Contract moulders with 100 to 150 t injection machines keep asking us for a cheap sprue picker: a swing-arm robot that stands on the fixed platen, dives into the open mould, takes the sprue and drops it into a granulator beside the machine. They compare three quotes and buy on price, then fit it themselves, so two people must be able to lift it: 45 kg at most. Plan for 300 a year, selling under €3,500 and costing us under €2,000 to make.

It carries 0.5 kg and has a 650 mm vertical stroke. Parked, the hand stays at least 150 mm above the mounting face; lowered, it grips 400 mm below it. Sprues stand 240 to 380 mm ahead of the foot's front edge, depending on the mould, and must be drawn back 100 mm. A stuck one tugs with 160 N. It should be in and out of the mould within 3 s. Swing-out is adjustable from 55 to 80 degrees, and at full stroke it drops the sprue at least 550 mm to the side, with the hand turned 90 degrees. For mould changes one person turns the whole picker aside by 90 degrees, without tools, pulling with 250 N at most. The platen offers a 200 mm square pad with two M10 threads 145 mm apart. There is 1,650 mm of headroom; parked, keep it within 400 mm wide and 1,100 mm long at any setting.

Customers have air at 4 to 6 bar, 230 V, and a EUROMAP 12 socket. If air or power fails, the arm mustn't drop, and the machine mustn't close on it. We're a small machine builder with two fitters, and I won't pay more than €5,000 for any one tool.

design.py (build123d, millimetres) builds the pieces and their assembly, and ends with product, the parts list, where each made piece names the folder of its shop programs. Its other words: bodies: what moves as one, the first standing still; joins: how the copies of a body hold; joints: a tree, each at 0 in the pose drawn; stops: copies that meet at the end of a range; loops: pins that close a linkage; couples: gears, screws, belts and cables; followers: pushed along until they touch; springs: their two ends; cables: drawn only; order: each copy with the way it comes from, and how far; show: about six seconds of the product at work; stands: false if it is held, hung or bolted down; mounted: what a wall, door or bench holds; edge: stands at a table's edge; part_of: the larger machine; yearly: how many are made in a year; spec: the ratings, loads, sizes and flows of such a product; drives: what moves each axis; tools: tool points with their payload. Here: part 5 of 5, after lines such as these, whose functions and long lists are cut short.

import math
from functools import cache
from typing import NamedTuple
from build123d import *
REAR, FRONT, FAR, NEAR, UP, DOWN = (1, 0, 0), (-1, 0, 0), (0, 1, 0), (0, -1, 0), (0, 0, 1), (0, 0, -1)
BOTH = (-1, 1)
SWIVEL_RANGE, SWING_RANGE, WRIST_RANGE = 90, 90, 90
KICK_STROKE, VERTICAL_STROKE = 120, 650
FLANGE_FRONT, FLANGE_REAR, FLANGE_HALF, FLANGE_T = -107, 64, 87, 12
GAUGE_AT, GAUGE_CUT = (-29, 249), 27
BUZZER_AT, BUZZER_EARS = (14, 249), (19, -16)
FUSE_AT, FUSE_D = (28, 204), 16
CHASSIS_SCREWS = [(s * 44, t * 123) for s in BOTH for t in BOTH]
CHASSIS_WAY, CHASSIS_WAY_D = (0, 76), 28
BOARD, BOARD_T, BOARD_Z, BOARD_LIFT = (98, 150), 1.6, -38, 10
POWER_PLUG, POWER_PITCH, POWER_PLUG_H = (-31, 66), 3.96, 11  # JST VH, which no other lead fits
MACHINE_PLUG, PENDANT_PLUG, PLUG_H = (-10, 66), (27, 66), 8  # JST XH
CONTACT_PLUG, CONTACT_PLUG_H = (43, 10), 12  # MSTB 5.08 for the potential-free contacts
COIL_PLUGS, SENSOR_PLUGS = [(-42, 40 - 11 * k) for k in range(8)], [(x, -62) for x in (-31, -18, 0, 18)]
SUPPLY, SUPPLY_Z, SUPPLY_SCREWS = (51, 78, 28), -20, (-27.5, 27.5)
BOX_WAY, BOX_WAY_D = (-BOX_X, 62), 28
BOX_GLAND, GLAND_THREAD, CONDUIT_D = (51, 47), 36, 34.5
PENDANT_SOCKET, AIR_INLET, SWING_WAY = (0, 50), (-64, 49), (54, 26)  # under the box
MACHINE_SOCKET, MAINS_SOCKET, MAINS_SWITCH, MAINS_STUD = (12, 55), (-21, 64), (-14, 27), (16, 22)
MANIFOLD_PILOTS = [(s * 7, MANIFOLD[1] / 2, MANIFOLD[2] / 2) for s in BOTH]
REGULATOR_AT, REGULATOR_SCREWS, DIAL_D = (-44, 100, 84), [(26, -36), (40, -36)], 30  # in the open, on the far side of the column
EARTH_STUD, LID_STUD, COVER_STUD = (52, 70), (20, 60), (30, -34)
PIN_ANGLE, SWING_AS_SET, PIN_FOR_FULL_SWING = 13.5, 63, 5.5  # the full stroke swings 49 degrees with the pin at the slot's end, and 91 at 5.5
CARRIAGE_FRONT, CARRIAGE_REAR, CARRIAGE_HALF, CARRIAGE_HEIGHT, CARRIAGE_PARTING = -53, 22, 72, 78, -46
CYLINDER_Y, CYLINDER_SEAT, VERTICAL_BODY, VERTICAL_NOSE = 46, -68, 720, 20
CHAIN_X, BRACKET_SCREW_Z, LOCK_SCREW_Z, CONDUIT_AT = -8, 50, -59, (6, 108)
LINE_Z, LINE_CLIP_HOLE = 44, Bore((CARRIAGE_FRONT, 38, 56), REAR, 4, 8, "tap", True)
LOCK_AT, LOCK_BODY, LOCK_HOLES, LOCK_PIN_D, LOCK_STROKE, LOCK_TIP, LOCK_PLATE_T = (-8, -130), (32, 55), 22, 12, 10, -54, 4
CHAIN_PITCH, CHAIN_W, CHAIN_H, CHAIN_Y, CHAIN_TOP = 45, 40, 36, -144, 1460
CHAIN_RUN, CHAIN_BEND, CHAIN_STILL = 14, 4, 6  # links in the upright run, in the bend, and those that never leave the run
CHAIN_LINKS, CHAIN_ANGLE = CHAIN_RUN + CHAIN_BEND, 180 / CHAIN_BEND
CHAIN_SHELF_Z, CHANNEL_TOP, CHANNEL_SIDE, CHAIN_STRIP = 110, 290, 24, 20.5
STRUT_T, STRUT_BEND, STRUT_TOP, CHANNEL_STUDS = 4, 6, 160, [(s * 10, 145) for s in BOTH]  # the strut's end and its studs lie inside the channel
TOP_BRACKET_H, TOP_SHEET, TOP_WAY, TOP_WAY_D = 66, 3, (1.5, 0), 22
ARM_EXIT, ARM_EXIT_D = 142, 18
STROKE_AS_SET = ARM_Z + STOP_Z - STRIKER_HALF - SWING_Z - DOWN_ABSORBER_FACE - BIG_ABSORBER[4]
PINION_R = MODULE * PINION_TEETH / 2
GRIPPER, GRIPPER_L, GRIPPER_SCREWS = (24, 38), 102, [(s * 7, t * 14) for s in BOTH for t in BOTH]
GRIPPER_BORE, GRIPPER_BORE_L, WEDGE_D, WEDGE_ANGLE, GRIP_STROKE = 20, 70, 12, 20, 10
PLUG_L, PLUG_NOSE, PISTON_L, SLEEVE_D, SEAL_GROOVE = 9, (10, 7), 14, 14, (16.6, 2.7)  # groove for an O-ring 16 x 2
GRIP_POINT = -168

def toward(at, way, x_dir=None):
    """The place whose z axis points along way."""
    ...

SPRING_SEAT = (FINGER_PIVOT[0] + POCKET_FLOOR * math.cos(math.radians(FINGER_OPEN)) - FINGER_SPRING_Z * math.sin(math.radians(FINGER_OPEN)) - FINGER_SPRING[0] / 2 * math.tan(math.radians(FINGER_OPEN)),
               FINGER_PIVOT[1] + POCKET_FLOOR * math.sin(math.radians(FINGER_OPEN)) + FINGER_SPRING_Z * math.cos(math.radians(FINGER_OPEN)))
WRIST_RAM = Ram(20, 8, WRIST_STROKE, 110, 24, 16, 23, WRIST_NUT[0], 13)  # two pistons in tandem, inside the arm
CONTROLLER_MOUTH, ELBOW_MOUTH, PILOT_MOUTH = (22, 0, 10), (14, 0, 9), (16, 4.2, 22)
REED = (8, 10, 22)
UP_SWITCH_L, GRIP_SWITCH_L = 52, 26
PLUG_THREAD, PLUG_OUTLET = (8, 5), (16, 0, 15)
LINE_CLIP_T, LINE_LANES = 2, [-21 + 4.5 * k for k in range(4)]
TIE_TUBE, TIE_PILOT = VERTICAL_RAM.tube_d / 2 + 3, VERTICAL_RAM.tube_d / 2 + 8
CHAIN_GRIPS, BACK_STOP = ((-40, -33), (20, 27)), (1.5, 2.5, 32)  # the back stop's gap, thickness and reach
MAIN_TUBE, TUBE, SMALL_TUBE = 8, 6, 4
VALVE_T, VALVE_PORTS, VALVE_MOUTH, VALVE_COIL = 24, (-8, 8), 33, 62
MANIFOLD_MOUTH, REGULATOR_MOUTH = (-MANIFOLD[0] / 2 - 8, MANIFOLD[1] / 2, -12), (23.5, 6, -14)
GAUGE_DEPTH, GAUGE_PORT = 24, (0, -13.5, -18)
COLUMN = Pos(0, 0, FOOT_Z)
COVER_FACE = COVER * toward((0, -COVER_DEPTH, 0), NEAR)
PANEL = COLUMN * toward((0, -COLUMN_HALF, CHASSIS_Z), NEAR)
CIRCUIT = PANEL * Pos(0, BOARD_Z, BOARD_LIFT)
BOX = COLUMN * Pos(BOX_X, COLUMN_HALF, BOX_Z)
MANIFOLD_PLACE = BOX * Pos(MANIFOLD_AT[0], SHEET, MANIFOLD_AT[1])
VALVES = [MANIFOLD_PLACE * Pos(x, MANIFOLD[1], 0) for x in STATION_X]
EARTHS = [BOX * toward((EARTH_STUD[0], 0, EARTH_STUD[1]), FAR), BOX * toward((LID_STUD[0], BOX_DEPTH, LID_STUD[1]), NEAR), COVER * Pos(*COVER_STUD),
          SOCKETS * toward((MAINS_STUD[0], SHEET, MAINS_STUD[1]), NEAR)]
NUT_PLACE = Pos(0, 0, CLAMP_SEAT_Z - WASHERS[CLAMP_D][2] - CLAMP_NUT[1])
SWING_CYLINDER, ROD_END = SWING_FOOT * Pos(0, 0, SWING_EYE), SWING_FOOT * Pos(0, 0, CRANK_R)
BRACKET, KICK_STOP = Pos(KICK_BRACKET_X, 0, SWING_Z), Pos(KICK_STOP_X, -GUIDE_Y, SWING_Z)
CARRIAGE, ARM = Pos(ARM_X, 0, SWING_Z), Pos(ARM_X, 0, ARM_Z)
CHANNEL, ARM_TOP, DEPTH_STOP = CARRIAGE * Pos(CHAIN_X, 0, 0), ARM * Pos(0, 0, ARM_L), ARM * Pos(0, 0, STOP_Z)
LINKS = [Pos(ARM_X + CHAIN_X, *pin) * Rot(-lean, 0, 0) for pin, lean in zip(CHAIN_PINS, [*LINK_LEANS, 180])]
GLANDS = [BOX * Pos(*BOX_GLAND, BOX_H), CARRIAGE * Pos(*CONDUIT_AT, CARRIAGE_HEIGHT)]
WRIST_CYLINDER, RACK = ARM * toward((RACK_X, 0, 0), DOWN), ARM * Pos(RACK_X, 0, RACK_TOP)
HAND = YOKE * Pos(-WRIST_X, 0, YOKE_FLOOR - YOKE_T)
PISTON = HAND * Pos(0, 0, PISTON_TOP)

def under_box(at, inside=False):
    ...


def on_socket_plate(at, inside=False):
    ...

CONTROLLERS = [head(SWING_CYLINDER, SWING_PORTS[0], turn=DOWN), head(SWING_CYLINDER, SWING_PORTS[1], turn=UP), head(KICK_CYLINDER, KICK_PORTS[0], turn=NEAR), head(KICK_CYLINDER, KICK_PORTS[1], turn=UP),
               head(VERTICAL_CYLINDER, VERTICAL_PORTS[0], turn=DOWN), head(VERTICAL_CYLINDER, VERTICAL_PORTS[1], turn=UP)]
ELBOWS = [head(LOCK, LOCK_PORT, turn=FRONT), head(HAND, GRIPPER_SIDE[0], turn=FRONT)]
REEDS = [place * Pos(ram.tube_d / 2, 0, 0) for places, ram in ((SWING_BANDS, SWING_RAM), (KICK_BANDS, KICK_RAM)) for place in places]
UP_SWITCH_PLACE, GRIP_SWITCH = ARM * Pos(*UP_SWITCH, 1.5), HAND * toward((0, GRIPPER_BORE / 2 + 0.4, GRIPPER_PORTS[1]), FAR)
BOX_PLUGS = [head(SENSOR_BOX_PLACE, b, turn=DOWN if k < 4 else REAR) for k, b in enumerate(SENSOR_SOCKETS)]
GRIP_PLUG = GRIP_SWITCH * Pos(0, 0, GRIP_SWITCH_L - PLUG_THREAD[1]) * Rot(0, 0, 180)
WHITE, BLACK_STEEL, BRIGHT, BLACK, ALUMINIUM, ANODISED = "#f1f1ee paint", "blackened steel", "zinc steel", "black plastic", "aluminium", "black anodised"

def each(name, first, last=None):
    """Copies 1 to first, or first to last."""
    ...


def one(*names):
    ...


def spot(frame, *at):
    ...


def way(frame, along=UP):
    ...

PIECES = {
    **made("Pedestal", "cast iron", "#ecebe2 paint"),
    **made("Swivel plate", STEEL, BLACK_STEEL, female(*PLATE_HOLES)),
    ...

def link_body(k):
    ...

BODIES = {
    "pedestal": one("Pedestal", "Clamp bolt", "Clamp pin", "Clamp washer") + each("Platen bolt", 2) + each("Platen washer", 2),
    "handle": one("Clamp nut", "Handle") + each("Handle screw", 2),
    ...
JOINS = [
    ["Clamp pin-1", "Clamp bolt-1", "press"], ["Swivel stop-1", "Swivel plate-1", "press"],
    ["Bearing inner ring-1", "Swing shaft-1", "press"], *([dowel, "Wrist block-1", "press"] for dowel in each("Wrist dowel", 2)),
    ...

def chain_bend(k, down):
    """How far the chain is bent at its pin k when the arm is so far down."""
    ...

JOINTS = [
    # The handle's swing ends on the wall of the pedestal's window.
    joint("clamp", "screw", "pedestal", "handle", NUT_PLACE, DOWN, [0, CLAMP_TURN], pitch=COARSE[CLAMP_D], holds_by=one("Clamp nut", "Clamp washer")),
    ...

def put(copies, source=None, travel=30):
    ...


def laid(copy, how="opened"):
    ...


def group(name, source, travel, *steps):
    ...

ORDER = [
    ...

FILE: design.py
    put("Yoke washer-1", NEAR, 10), put("Yoke screw-1", NEAR, 15), put("Yoke washer-2", FAR, 10), put("Yoke screw-2", FAR, 15),
    put("Depth stop-1", UP, 115), put("Stop shoe-1", UP, 115), put(each("Stop screw", 2), NEAR, 20),
    *group("top", UP, 10, put("Top bracket-1"), laid("Top grommet-1")), put(each("Top screw", 4), UP, 15),
    *group("lock", NEAR, 30, put("Lock plate-1"), put(one("Lock cylinder", "Lock pin"), NEAR), put(each("Lock screw", 4), FAR, 20), put("Elbow-1", UP, 10)),
    put(each("Lock plate screw", 2), NEAR, 20),
    *group("channel", NEAR, 10, put("Chain channel-1"), put(each("Channel stud", 2), NEAR, 15), put("Chain strut-1", FAR, 30), put(each("Channel nut", 2), FAR, 15)),
    put(each("Strut screw", 2), NEAR, 15), put("Conduit bracket-1", FAR, 10), put(each("Bracket screw", 2), FAR, 15),
    put("Conduit gland-2", UP, 20), put("Gland nut-2", DOWN, 12),
    put("Lower connector-1", FAR, 30), put(each("Chain screw", 2), NEAR, 15), put("Upper connector-1", UP, 30), put(each("Chain screw", 3, 4), NEAR, 15), *map(laid, each("Chain link", CHAIN_LINKS)),
    *group("chassis", NEAR, 40, put("Chassis-1"), put(each("Stand-off", 4), FAR, 15), laid("Grommet-1"), put("Power supply-1", FAR, 10), put(each("Supply screw", 2), NEAR, 10)),
    put(each("Chassis screw", 4), NEAR, 15), put("Control board-1", NEAR, 10), put(each("Board screw", 4), NEAR, 10),
    *group("valve box", FAR, 20,
           put("Valve box-1"), put(each("Clinch nut", 2), REAR, 10), put(each("Clinch nut", 3, 4), FRONT, 10), put(each("Long stud", 2) + ["Earth stud-1"], NEAR, 40),
           laid("Grommet-2"), laid("Swing grommet-1"), put("Earth nut-1", FAR, 15), put("Conduit gland-1", UP, 20), put("Gland nut-1", DOWN, 15),
           put(one("Pendant socket", "Air inlet"), DOWN, 25), put(one("Air inlet nut", "Panel nut"), UP, 20)),
    put(each("Box screw", 4), FAR, 15),
    *group("valves", FAR, 100, put("Manifold-1"), put(one("Shut-off valve", "Swing valve", "Wrist valve", "Grip valve") + each("Valve", 2), FAR, 10), put(each("Valve screw", 12), FAR, 35)),
    put(each("Stud nut", 2), FAR, 15),
    *group("sockets", FAR, 25, put("Socket plate-1"), put("Earth stud-4", FAR, 15), put(one("Machine socket", "Mains socket", "Mains switch"), FAR, 25),
           put(["Machine socket nut-1", "Panel nut-2", "Earth nut-4"], NEAR, 20)),
    put(each("Socket plate screw", 4), FAR, 15), put("Filter regulator-1", FAR, 40), put(each("Regulator screw", 2), FAR, 15),
    *group("lid", FAR, 110, put("Valve lid-1"), put("Earth stud-2", FAR, 15), put("Earth nut-2", NEAR, 15)), put(each("Lid screw", 2), FRONT, 12), put(each("Lid screw", 3, 4), REAR, 12),
    *group("cover", NEAR, 50, put("Electric cover-1"), put("Earth stud-3", DOWN, 15), put("Earth nut-3", UP, 15), put("Pressure switch-1", NEAR, 35), put("Fuse holder-1", NEAR, 35), put("Panel nut-3", FAR, 35),
           put("Buzzer-1", FAR, 20), put(each("Buzzer screw", 2), NEAR, 10)),
    put(each("Cover screw", 5), NEAR, 15),
]

CHAIN_FREE = (CHAIN_STILL, CHAIN_RUN - 1)  # the two pins that take up the chain's slack


def travel(start, end, seconds):
    """The arm's move between two depths, in steps at which a link has passed through the chain's bend."""
    steps = [down for down in range(0, VERTICAL_STROKE, 2 * CHAIN_PITCH) if min(start, end) < down < max(start, end)]
    depths = [start, *sorted(steps, reverse=end < start), end]
    return [{"move": {"vertical": down, **{f"chain {k}": chain_bend(k, down) - chain_bend(k, 0) for k in range(CHAIN_STILL, CHAIN_LINKS) if k not in CHAIN_FREE}},
             "seconds": round(seconds * (down - last) / (end - start), 3), "steady": True} for last, down in zip(depths, depths[1:])]


# Air on; down into the open mould, forward to the runner on its moving half, grip, draw it back off the ejectors, up; swing out, down, flip and drop it; home, and air off.
# The drag of the draw presses the hand onto its stop screw; a blow from the front folds it away.
SHOW = [
    {"move": {"lock": LOCK_STROKE}, "seconds": 0.2}, *travel(0, STROKE_AS_SET, 0.6),
    {"move": {"kick": KICK_STROKE}, "seconds": 0.35}, {"move": {"grip": GRIP_STROKE}, "seconds": 0.2}, {"move": {"kick": 0}, "seconds": 0.35}, *travel(STROKE_AS_SET, 0, 0.6),
    {"move": {"swing": SWING_AS_SET, "swing setting": 0}, "seconds": 0.7}, *travel(0, STROKE_AS_SET, 0.6),
    {"move": {"wrist": WRIST_RANGE}, "seconds": 0.4}, {"move": {"grip": 0}, "seconds": 0.2}, {"move": {"wrist": 0}, "seconds": 0.4}, *travel(STROKE_AS_SET, 0, 0.6),
    {"move": {"swing": 0, "swing setting": 0}, "seconds": 0.7}, {"move": {"lock": 0}, "seconds": 0.2},
]

# ---- Air lines and leads; their ways under the covers are ----
LEAD, WIRE, CONTACT_LEAD, SIGNAL_LEAD = 3, 2.5, 7, 5


def run(body, frame, *corners):
    """Corners of a cable's way."""
    return [(body, (frame * Pos(*corner)).position, None) for corner in corners]


def guide(body, frame, at, along=UP):
    """A place where a cable is held on a heading; between two of these it hangs free."""
    return [(body, (frame * Pos(*at)).position, Vector(way(frame, along)).normalized())]


def back(points):
    return [(body, at, along and -along) for body, at, along in reversed(points)]


def cable(d, finish, points):
    """Rounds each corner as far as its legs allow."""
    through, last = [], len(points) - 1
    for k, (body, at, along) in enumerate(points):
        before, after = at - points[max(k - 1, 0)][1], points[min(k + 1, last)][1] - at
        if along or k in (0, last):
            places = [(at, along or (before + after).normalized())]
        else:
            cut = min(6 * d, *(leg.length * (0.94 if n in (0, last) or points[n][2] else 0.49) for leg, n in ((before, k - 1), (after, k + 1))))
            places = [(at - before.normalized() * cut, before.normalized()), (at + after.normalized() * cut, after.normalized())]
        through += [[body, [round(v, 1) for v in place], [round(v, 3) for v in heading]] for place, heading in places]
    return {"d": d, "finish": finish, "through": through}


def lanes(count, radius):
    """Places side by side in a round opening, from its middle outward."""
    return ((radius * math.sqrt(k / count) * math.cos(2.4 * k), radius * math.sqrt(k / count) * math.sin(2.4 * k)) for k in range(count))


WAY_LANES, CONDUIT_LANES, SWING_LANES = lanes(21, 10), lanes(10, 11.5), iter([(-4.7, -4), (4.7, -4), (-3.3, 2.5), (3.3, 2.5), (0, -4.5)])
# The conduit and its lines are long enough for every kick setting with the full kick and swing
ARCH_POINTS = [((90, 104, 780), (-0.2, 0, 1)), ((-70, 106, 905), FRONT), ((-240, 106, 840), (-1, 0, -1.2))]
ARCH = [("column", GLANDS[0], (0, 0, 10), UP), *(("column", Location(), *point) for point in ARCH_POINTS), ("carriage", GLANDS[1], (0, 0, 10), DOWN)]


def arch(u=0, v=0):
    return [point for body, frame, at, along in ARCH for point in guide(body, frame * toward(at, along, FAR), (v, -u, 0))]


def through_chassis(u, v, height):
    return run("column", PANEL, (CHASSIS_WAY[0] + u, CHASSIS_WAY[1] + v, height))


def through_column(u, v, into_box):
    return run("column", PANEL, (CHASSIS_WAY[0] + u, CHASSIS_WAY[1] + v, -34)) + run("column", BOX, *((BOX_WAY[0] + u, y, BOX_WAY[1] + v) for y in (-30, into_box)))


def plugged(at, height, top=PLUG_H):
    return run("column", CIRCUIT, (*at, BOARD_T + top), (*at, height))


def from_board(plug, into_box, height=27):
    lane = next(WAY_LANES)
    return plugged(plug, height) + through_chassis(*lane, BOARD_LIFT + height) + through_column(*lane, into_box)


def from_valve(station, port):
    return run("column", VALVES[station], *((0, y, VALVE_PORTS[port]) for y in (VALVE_T + 1, 61 - 8 * port)))


def to_supply(terminal):
    return run("column", PANEL * Pos(8 * terminal - 16, SUPPLY_Z + SUPPLY[1] / 2 + 13, -14), (0, 18, 0), (0, 0, 0))


def by_conduit(start, leave):
    """Up the valve box, over the arch and out under the carriage's gland; leave lays the rest from that lane."""
    u, v = next(CONDUIT_LANES)
    x = (BOX.inverse() * Pos(start[-1][1])).position.X
    return start + run("column", BOX, (x, 84, 224), (BOX_GLAND[0] + u, BOX_GLAND[1] + v, 246)) + arch(u, v) + leave(CONDUIT_AT[0] - u, CONDUIT_AT[1] + v, u, v)


def behind_arm(x, y, u, v):
    return run("carriage", CARRIAGE, (x, y, 44 + v / 3), (x + 42, y, 44 + v / 3))


def under_beam(x, y, u, v):
    rear, gap = 33 - u / 3, 102.5 + v / 3
    return run("carriage", CARRIAGE, (x, y, 58), (rear, gap, 30), (rear, gap, -16), (rear, gap + 16, u / 2 - 68)) + guide("carriage", CARRIAGE, (-15, gap + 16, u / 2 - 68), FRONT)


def by_chain(lane):
    """Through the clip on the carriage's front, over the strut, up the drag chain, which grips it at both ends, and down inside the arm's profile."""
    x, inside = 5 * lane - 7.5, (lane % 2 * 6 - 1.5, lane // 2 * 10 - 5)
    front, shelf = CARRIAGE_FRONT + LINE_LANES[lane], CHAIN_SHELF_Z + STRUT_T + 9
    return (guide("carriage", CARRIAGE, (front, LINE_CLIP_HOLE.at[1] + 4, LINE_Z), NEAR)
            + run("carriage", CARRIAGE, (front, 8, LINE_Z), (front, 8, shelf), (front, -74, shelf), (CHAIN_X + x, -106, shelf), (CHAIN_X + x, CHAIN_Y, shelf))
            + guide("carriage", CHANNEL, (x, CHAIN_Y, shelf + 30))
            + [point for k in range(CHAIN_LINKS) for point in guide(link_body(k + 1), LINKS[k], (x, 0, CHAIN_PITCH / 2))]
            + guide("arm", LINKS[-1], (x, 0, CHAIN_GRIPS[1][1])) + guide("arm", ARM_TOP, (*inside, TOP_SHEET), DOWN) + run("arm", ARM, (*inside, 260)))


def to_chain(lane, rest):
    return lambda x, y, u, v: run("carriage", CARRIAGE, (x, y, LINE_Z + v / 3), (CARRIAGE_FRONT + LINE_LANES[lane], y, LINE_Z)) + by_chain(lane) + rest


def to_hand(y, *corners):
    return (run("arm", ARM, (-2, y, ARM_EXIT), (33, y, ARM_EXIT), (33, y + 12, 36), (33, y + 52, -4)) + guide("arm", ARM, (22, y + 52, -26), (-1, 0, -2))
            + guide("hand", HAND, (-30, y + 51, 20), (-1, -0.3, -2)) + run("hand", HAND, *corners))


def into_controller(body, k, out=24):
    return run(body, CONTROLLERS[k], *((CONTROLLER_MOUTH[0] + x, 0, CONTROLLER_MOUTH[2]) for x in (out, -11)))


def into_pilot(body, k, side, out=24):
    return run(body, CONTROLLERS[k], *((PILOT_MOUTH[0] + x, side * PILOT_MOUTH[1], PILOT_MOUTH[2]) for x in (out, -7)))


def from_gallery(k):
    return run("column", MANIFOLD_PLACE * Pos(MANIFOLD_PILOTS[k]), (0, 0, 1), (0, 0, 46))


def from_plug(body, place, out):
    return run(body, place * Pos(PLUG_OUTLET), (0, 0, 0), (out, 0, 0))


def into_elbow(body, k):
    return run(body, ELBOWS[k], *((ELBOW_MOUTH[0] + x, 0, ELBOW_MOUTH[2]) for x in (22, -7)))


def into_reed(body, k, end):
    return run(body, REEDS[k], *((REED[0] / 2, 0, end * (REED[2] / 2 + z)) for z in (16, 0)))


def to_swing_cylinder(start):
    u, v = next(SWING_LANES)
    return start + run("column", BOX, (40 + u, 76 + v, 100), *((SWING_WAY[0] + u, SWING_WAY[1] + v, z) for z in (44, -34 - 2 * u)))

def vertical_top(x, y, u, v):
    return (run("carriage", CARRIAGE, (x, y, 44), (-52, 96, 44), (-52, 90, 100), (-TIE_TUBE, CYLINDER_Y, 122), (-TIE_TUBE, CYLINDER_Y, 540)) + into_controller("carriage", 5, 30))


def air_lines():
    outlet = COLUMN * Pos(REGULATOR_AT) * Pos(-REGULATOR_MOUTH[0], REGULATOR_MOUTH[1], -REGULATOR_MOUTH[2])
    gauge, lane = COVER_FACE * Pos(*GAUGE_AT) * Pos(GAUGE_PORT), next(WAY_LANES)
    yield cable(MAIN_TUBE, BLACK, run("column", outlet, (0, 0, -12)) + guide("column", outlet, (0, 0, 36)) + guide("column", under_box(AIR_INLET), (0, 0, 14), DOWN) + run("column", under_box(AIR_INLET), (0, 0, 3)))
    yield cable(MAIN_TUBE, BLACK, run("column", under_box(AIR_INLET), (0, 0, -16), (0, 0, -50)) + run("column", MANIFOLD_PLACE * Pos(MANIFOLD_MOUTH), (0, 0, -40), (0, 0, 7)))
    yield cable(SMALL_TUBE, BLACK, run("column", gauge, (0, 0, 0), (0, -18, 0)) + through_chassis(*lane, 30) + through_column(*lane, 50) + run("column", BOX, (0, 88, 110), (0, 88, 170)) + back(from_valve(0, 0)))
    for k in (0, 1):
        yield cable(TUBE, BLACK, to_swing_cylinder(from_valve(1, k)) + run("column", Location(), (84, 55, 252 - 7 * k)) + guide("column", Location(), (84, 20, 249 - 7 * k), NEAR)
                    + run("swing barrel", SWING_CYLINDER, (-32, -50, -96 - 6 * k)) + into_controller("swing barrel", k, 26))
    yield cable(SMALL_TUBE, BLACK, to_swing_cylinder(from_gallery(0) + run("column", BOX, (7, 92, 240), (7, 92, 150))) + run("column", Location(), (84, 55, 238)) + guide("column", Location(), (84, 20, 235), NEAR)
                + run("swing barrel", SWING_CYLINDER, (-34, -60, -92)) + into_pilot("swing barrel", 0, -1))
    yield cable(SMALL_TUBE, BLACK, back(into_pilot("swing barrel", 0, 1)) + into_pilot("swing barrel", 1, -1))
    yield cable(TUBE, BLACK, by_conduit(from_valve(2, 0), lambda *lane: under_beam(*lane) + guide("kick bracket", BRACKET, (-9, 48, -30)) + into_controller("kick bracket", 2, 26)))
    yield cable(TUBE, BLACK, by_conduit(from_valve(2, 1), lambda *lane: under_beam(*lane) + guide("kick bracket", BRACKET, (-25, 58, -38), (-2, 0, 1))
                                        + run("kick bracket", BRACKET, (-105, 58, 2)) + into_controller("kick bracket", 3, 34)))
    yield cable(TUBE, BLACK, by_conduit(from_valve(3, 0), lambda *lane: behind_arm(*lane) + run("carriage", CARRIAGE, (48, CYLINDER_Y, 22)) + into_controller("carriage", 4, 42)))
    yield cable(TUBE, BLACK, by_conduit(from_valve(3, 1), vertical_top))
    u, v = next(CONDUIT_LANES)
    yield cable(SMALL_TUBE, BLACK, from_gallery(1)[:1] + run("column", BOX, (21, 14, 240), (BOX_GLAND[0] + u, BOX_GLAND[1] + v, 246)) + arch(u, v) + behind_arm(CONDUIT_AT[0] - u, CONDUIT_AT[1] + v, u, v)
                + run("carriage", CARRIAGE, (54, 42, 34)) + into_pilot("carriage", 4, 1, 36))
    yield cable(SMALL_TUBE, BLACK, back(into_pilot("carriage", 4, -1, 124)) + run("carriage", CARRIAGE, (10, 68, 104), (-TIE_PILOT, 58, 118), (-TIE_PILOT, CYLINDER_Y, 136), (-TIE_PILOT, CYLINDER_Y, 530))
                + into_pilot("carriage", 5, 1, 40))
    yield cable(SMALL_TUBE, BLACK, by_conduit(from_valve(0, 1), lambda *lane: under_beam(*lane) + run("carriage", CARRIAGE, (-64, 96, -62), (-64, -90, -52)) + into_elbow("carriage", 0)))
    for port, (y, z) in enumerate(WRIST_BARBS):
        yield cable(SMALL_TUBE, BLACK, by_conduit(from_valve(4, port), to_chain(3 * port, run("arm", WRIST_CYLINDER, (0, y, -180), (0, y, z)))))
    yield cable(SMALL_TUBE, BLACK, by_conduit(from_valve(5, 0), to_chain(1, to_hand(-2.2) + into_elbow("hand", 1))))


def to_machine_socket(start, y):
    """From the board, through the chassis and down the column's hollow."""
    lane = next(WAY_LANES)
    return start + through_chassis(*lane, BOARD_LIFT + 32.5) + through_chassis(*lane, -54) + run("column", on_socket_plate(MACHINE_SOCKET), (0, y, -46), (0, y, -16))


def leads():
    yield cable(CONTACT_LEAD, "grey plastic", to_machine_socket(run("column", CIRCUIT, (*CONTACT_PLUG, BOARD_T + CONTACT_PLUG_H), (CONTACT_PLUG[0], CONTACT_PLUG[1] + 14, 32.5)), 5))
    yield cable(SIGNAL_LEAD, "grey plastic", to_machine_socket(plugged(MACHINE_PLUG, 32.5), -5))
    yield cable(SIGNAL_LEAD, "grey plastic", from_board(PENDANT_PLUG, PENDANT_SOCKET[1]) + run("column", under_box(PENDANT_SOCKET), (0, 0, -16)))
    for plug, valve in zip(COIL_PLUGS, VALVES):
        yield cable(LEAD, BLACK, from_board(plug, 24) + run("column", valve, (0, 12, -VALVE_COIL - 20), (0, 12, -VALVE_COIL)))
    yield cable(LEAD, BLACK, from_board(COIL_PLUGS[6], 40) + run("column", VALVES[1], (8, 42, -70), (8, 42, 50), (0, VALVE_T - 1, 50)))
    yield cable(LEAD, BLACK, plugged(COIL_PLUGS[7], 30) + run("column", COVER_FACE * Pos(*BUZZER_AT), (0, -32, -9), (0, -14, -9)))
    yield cable(LEAD, BLACK, plugged(SENSOR_PLUGS[3], 24) + run("column", COVER_FACE * Pos(*GAUGE_AT), (8, -34, -16), (8, -9.5, -16)))
    for k, end in enumerate(BOTH):
        yield cable(LEAD, BLACK, to_swing_cylinder(from_board(SENSOR_PLUGS[k], 36)) + guide("swing barrel", SWING_CYLINDER, (-4, 42, -96 - 5 * k), (1, -0.3, 0))
                    + run("swing barrel", SWING_CYLINDER, (22, 34, -96 - 5 * k)) + into_reed("swing barrel", k, end))
        yield cable(LEAD, BLACK, from_plug("carriage", BOX_PLUGS[k], 26 + 5 * k) + guide("carriage", CARRIAGE, (-62, 102, -82 - 5 * k), FRONT) + guide("kick bracket", BRACKET, (-34, 44 + 5 * k, -44), (-1, -0.2, 0.7))
                    + run("kick bracket", BRACKET, (-74 - 10 * k, 36 + 5 * k, -16)) + into_reed("kick bracket", 2 + k, end))
    yield cable(SIGNAL_LEAD, "grey plastic", by_conduit(from_board(SENSOR_PLUGS[2], 36) + run("column", BOX, (64, 84, 110)),
                                                        lambda x, y, u, v: run("carriage", CARRIAGE, (x, y, 58), (40, 103, 30)) + back(from_plug("carriage", BOX_PLUGS[4], 17))))
    yield cable(LEAD, BLACK, from_plug("carriage", BOX_PLUGS[3], 20) + run("carriage", CARRIAGE, (56, 103, -76), (56, -30, -43), (0, -30, -43))
                + run("carriage", UP_SWITCH_PLACE, (0, 0, UP_SWITCH_L + 10.5), (0, 0, UP_SWITCH_L)))
    yield cable(LEAD, BLACK, from_plug("carriage", BOX_PLUGS[2], 20) + run("carriage", CARRIAGE, (-34, 84, -76), (-58, 80, -70), (-58, 58, -34), (-60, 58, LINE_Z)) + by_chain(2)
                + to_hand(2.2, (-40, 52, -4)) + back(from_plug("hand", GRIP_PLUG, 22)))


def supply_wires():
    socket, switch = (lambda x, y=0: run("column", on_socket_plate(MAINS_SOCKET), (x, y, -16), (x, y, -36))), (lambda x: run("column", on_socket_plate(MAINS_SWITCH), (x, 0, -17), (x, 0, -44)))
    (box, lid, cover, plate), fuse = (run("column", stud, (0, 0, 5), (0, 0, out)) for stud, out in zip(EARTHS, (22, 22, 22, 56))), COVER_FACE * Pos(*FUSE_AT)
    live, fused, to_box, to_cover, to_column, *low = (next(WAY_LANES) for _ in range(7))
    over_supply = run("column", PANEL, (0, SUPPLY_Z + 72, -44))
    yield cable(WIRE, "brown plastic", socket(-3) + back(switch(-2.5)))
    yield cable(WIRE, "brown plastic", switch(2.5) + through_chassis(*live, -48) + through_chassis(*live, 10) + run("column", fuse, (0, 0, -38), (0, 0, -30)))
    yield cable(WIRE, "brown plastic", run("column", fuse, (-5.5, 0, -22)) + through_chassis(*fused, 26) + through_chassis(*fused, -14) + to_supply(0))
    yield cable(WIRE, "blue plastic", socket(3) + over_supply + to_supply(1))
    for rest in (back(socket(0, 3)), over_supply + to_supply(2), through_column(*to_box, 22)[1:] + back(box),
                 through_chassis(*to_cover, -44) + through_chassis(*to_cover, 42) + run("column", PANEL, (COVER_STUD[0], -90, 42)) + back(cover),
                 through_chassis(*to_column, -44) + through_chassis(*to_column, 18) + run("column", PANEL * Pos(*CHASSIS_SCREWS[3]), (0, 0, 18), (0, 0, 3))):
        yield cable(WIRE, "green plastic", plate + rest)
    yield cable(WIRE, "green plastic", box + run("column", BOX, (60, 44, 100), (30, 74, 100)) + back(lid))
    for k, (lane, finish) in enumerate(zip(low, (BLACK, "red plastic"))):
        yield cable(WIRE, finish, plugged((POWER_PLUG[0] + POWER_PITCH * (0.5 - k), POWER_PLUG[1]), 25, POWER_PLUG_H) + through_chassis(*lane, BOARD_LIFT + 25)
                    + through_chassis(*lane, -14) + to_supply(3 + k))


WRIST_BARBS = [(16, -WRIST_RAM.cap_l / 2 - 9), (-16, WRIST_RAM.cap_l / 2 - WRIST_RAM.body - 9)]
LEADS = list(leads())
CABLES = [cable(CONDUIT_D, BLACK, arch()), *air_lines(), *LEADS, *supply_wires()]


product = {
    "name": "Swing-arm sprue picker",
    "yearly": 300,
    "pieces": PIECES,
    "bodies": BODIES,
    "joins": JOINS,
    "joints": JOINTS,
    "stops": [{"joint": "swivel", "at": at, "between": one("Swivel stop", "Pedestal")} for at in (0, SWIVEL_RANGE)] + [{"joint": "wrist", "at": 0, "between": one("Wrist stop", "Wrist block")}],
    "loops": [{"between": ["swing rod", "crank pin"], "at": spot(ROD_END, 0, 0, 0), "axis": REAR},
              {"between": [link_body(CHAIN_LINKS), "arm"], "at": spot(LINKS[-1], 0, 0, 0), "axis": REAR}],
    "couples": [{"follows": "wrist ram", "drive": "wrist", "ratio": math.radians(PINION_R), "between": one("Rack", "Pinion shaft")}],
    "followers": [*({"joint": f"finger {k}", "between": [f"Roller-{k}", "Wedge piston-1"], "toward": 1} for k in (1, 2)),
                  {"joint": "front absorber", "between": ["Plunger cap-1", "Carriage-1"], "toward": 1},
                  {"joint": "rear absorber", "between": ["Plunger cap-2", "Kick stop-1"], "toward": 1},
                  {"joint": "up absorber", "between": ["Plunger cap-3", "Arm plate-1"], "toward": 1},
                  {"joint": "down absorber", "between": one("Down plunger cap", "Depth stop"), "toward": 1}],
    "springs": [{"copy": "Piston spring-1", "from": ["hand", spot(HAND, 0, 0, -GRIPPER_BORE_L)], "to": ["piston", spot(PISTON, 0, 0, -PISTON_L)]},
                {"copy": "Finger spring-1", "from": ["finger 2", spot(HAND, 0, -SPRING_SEAT[0], SPRING_SEAT[1])], "to": ["finger 1", spot(HAND, 0, *SPRING_SEAT)]}],
    # Rated at 5 bar and peak at 6 bar, from the smaller piston area, less springs and friction. The regulator, set to 4 bar, gives at least a fifth less than rated.
    # The swing is rated at 78 mm of lever, the least that it has when swung out; set for 90 degrees it has half of that upright, where it lifts nothing
    "drives": [{"joint": "swing", "by": one("Swing cylinder", "Swing rod"), "rated": 40, "peak": 48, "speed": 120},
               {"joint": "kick", "by": one("Kick cylinder", "Kick rod"), "rated": 205, "peak": 247, "speed": 500},
               {"joint": "vertical", "by": one("Vertical cylinder", "Vertical rod"), "rated": 205, "peak": 247, "speed": 1500},
               {"joint": "wrist", "by": one("Wrist cylinder", "Wrist rod"), "rated": 3, "peak": 3.6, "speed": 240},
               {"joint": "grip", "by": one("Gripper body", "Wedge piston"), "rated": 115, "peak": 145, "speed": 100},
               {"joint": "lock", "by": one("Lock cylinder", "Lock pin"), "rated": 34, "peak": 55, "speed": 100}],
    "tools": [{"on": "Gripper body-1", "at": spot(HAND, 0, 0, GRIP_POINT), "payload_kg": 0.5}],
    # Mains, 100 to 240 V, 0.5 A: inlet and rocker switch on the socket plate, T 1 A fuse, power supply. It stays in the column and under the electric cover; the valve box has 24 V only.
    # Earth runs from its stud on the socket plate to the power supply, the cover, the column, the valve box and its lid; ring lugs and toothed washers are left out
    # 24 V, 1.1 A, from the power supply to plug J1: sensors, pendant and the 5 V regulator (0.1 A) of the controller U2.
    # 24 V for coils and permits, 0.25 A: passes the pendant's stop contact (J3) and the machine's stop and gate contacts (J2). Any of them drops the permits and the shut-off valve.
    # Driver U3, 0.5 A a channel: J4 shut-off, J5 and J10 swing, J6 kick, J7 vertical, J8 wrist, J9 gripper (25 mA each) and J11 buzzer, by two-core leads.
    # Relay K7 feeds the vertical's coil only while the mould is open or the arm is swung out, whatever the controller does.
    # Optocouplers: J12 and J13 swing out and in, J15 air pressure; J14, by a six-core lead to the sensor box: both kick ends, arm up, fingers shut empty (the sprue was missed).
    # EUROMAP 12, by two leads to the machine socket. J2, 24 V: stop, gate, mould open, automatic. J16, contacts for 250 V: K1 to K4 permit opening, closing, ejection and the next cycle;
    # K5 opens the machine's stop circuit (19/27) with the pendant's stop; K6, mould area free (18/26), is worked by the arm-up and swung-out switches themselves. K5 and K6 are force-guided and read back.
    # J3 to the pendant socket: RS-485. Plugs of one series and pin count have the same pin-out, so that a swapped lead harms nothing on the board.
    # Air, 4 to 6 bar: filter regulator, set to 4 bar to spare the ball bushings, inlet under the box, manifold. The shut-off valve feeds the other five, the pressure switch, the drop lock and the pilots of the four check controllers.
    # When it dumps, at a stop or a mains failure, the checks shut the air into both ends of the vertical and the swing cylinder, and the arm stands where it is.
    # It fills again over 3 s, against that trapped air or into empty cylinders, so that the arm creeps up and the kick back; the swing valve keeps its side.
    # If the air fades, the drop lock's spring starts its pin in at 2.5 bar and has it home at 1.9; the loaded arm sinks below 1.6. The pin is fully back at 3.3 bar.
    # The pendant, the air hose and the leads to the mains and the machine plug in on the far side, and are left out
    "cables": CABLES,
    "order": ORDER,
    "show": SHOW,
    "stands": False,
    "mounted": one("Pedestal") + each("Platen bolt", 2),
    "part_of": "injection moulding machine",
    "edge": [-1, 0, -FLANGE_FRONT],
    "spec": {"grams": 36200, "size": [850, 320, 1460], "volts": 230, "watts": 26,
             "flows": [{"of": "air", "bar": 6, "in": spot(ELBOWS[1], 0, 0, -2), "out": spot(PISTON, 7.5, 0, 3), "bore": 1.5}],
             "loads": [{"in": "Gripper body-1", "bar": 6}, {"on": "Gripper body-1", "newtons": 160, "way": FRONT, "at": spot(HAND, 0, 0, -GRIPPER_L / 2)},
                       {"on": "Handle-1", "newtons": 250, "way": FAR, "at": spot(NUT_PLACE, 150, 0, -47)}]},
}
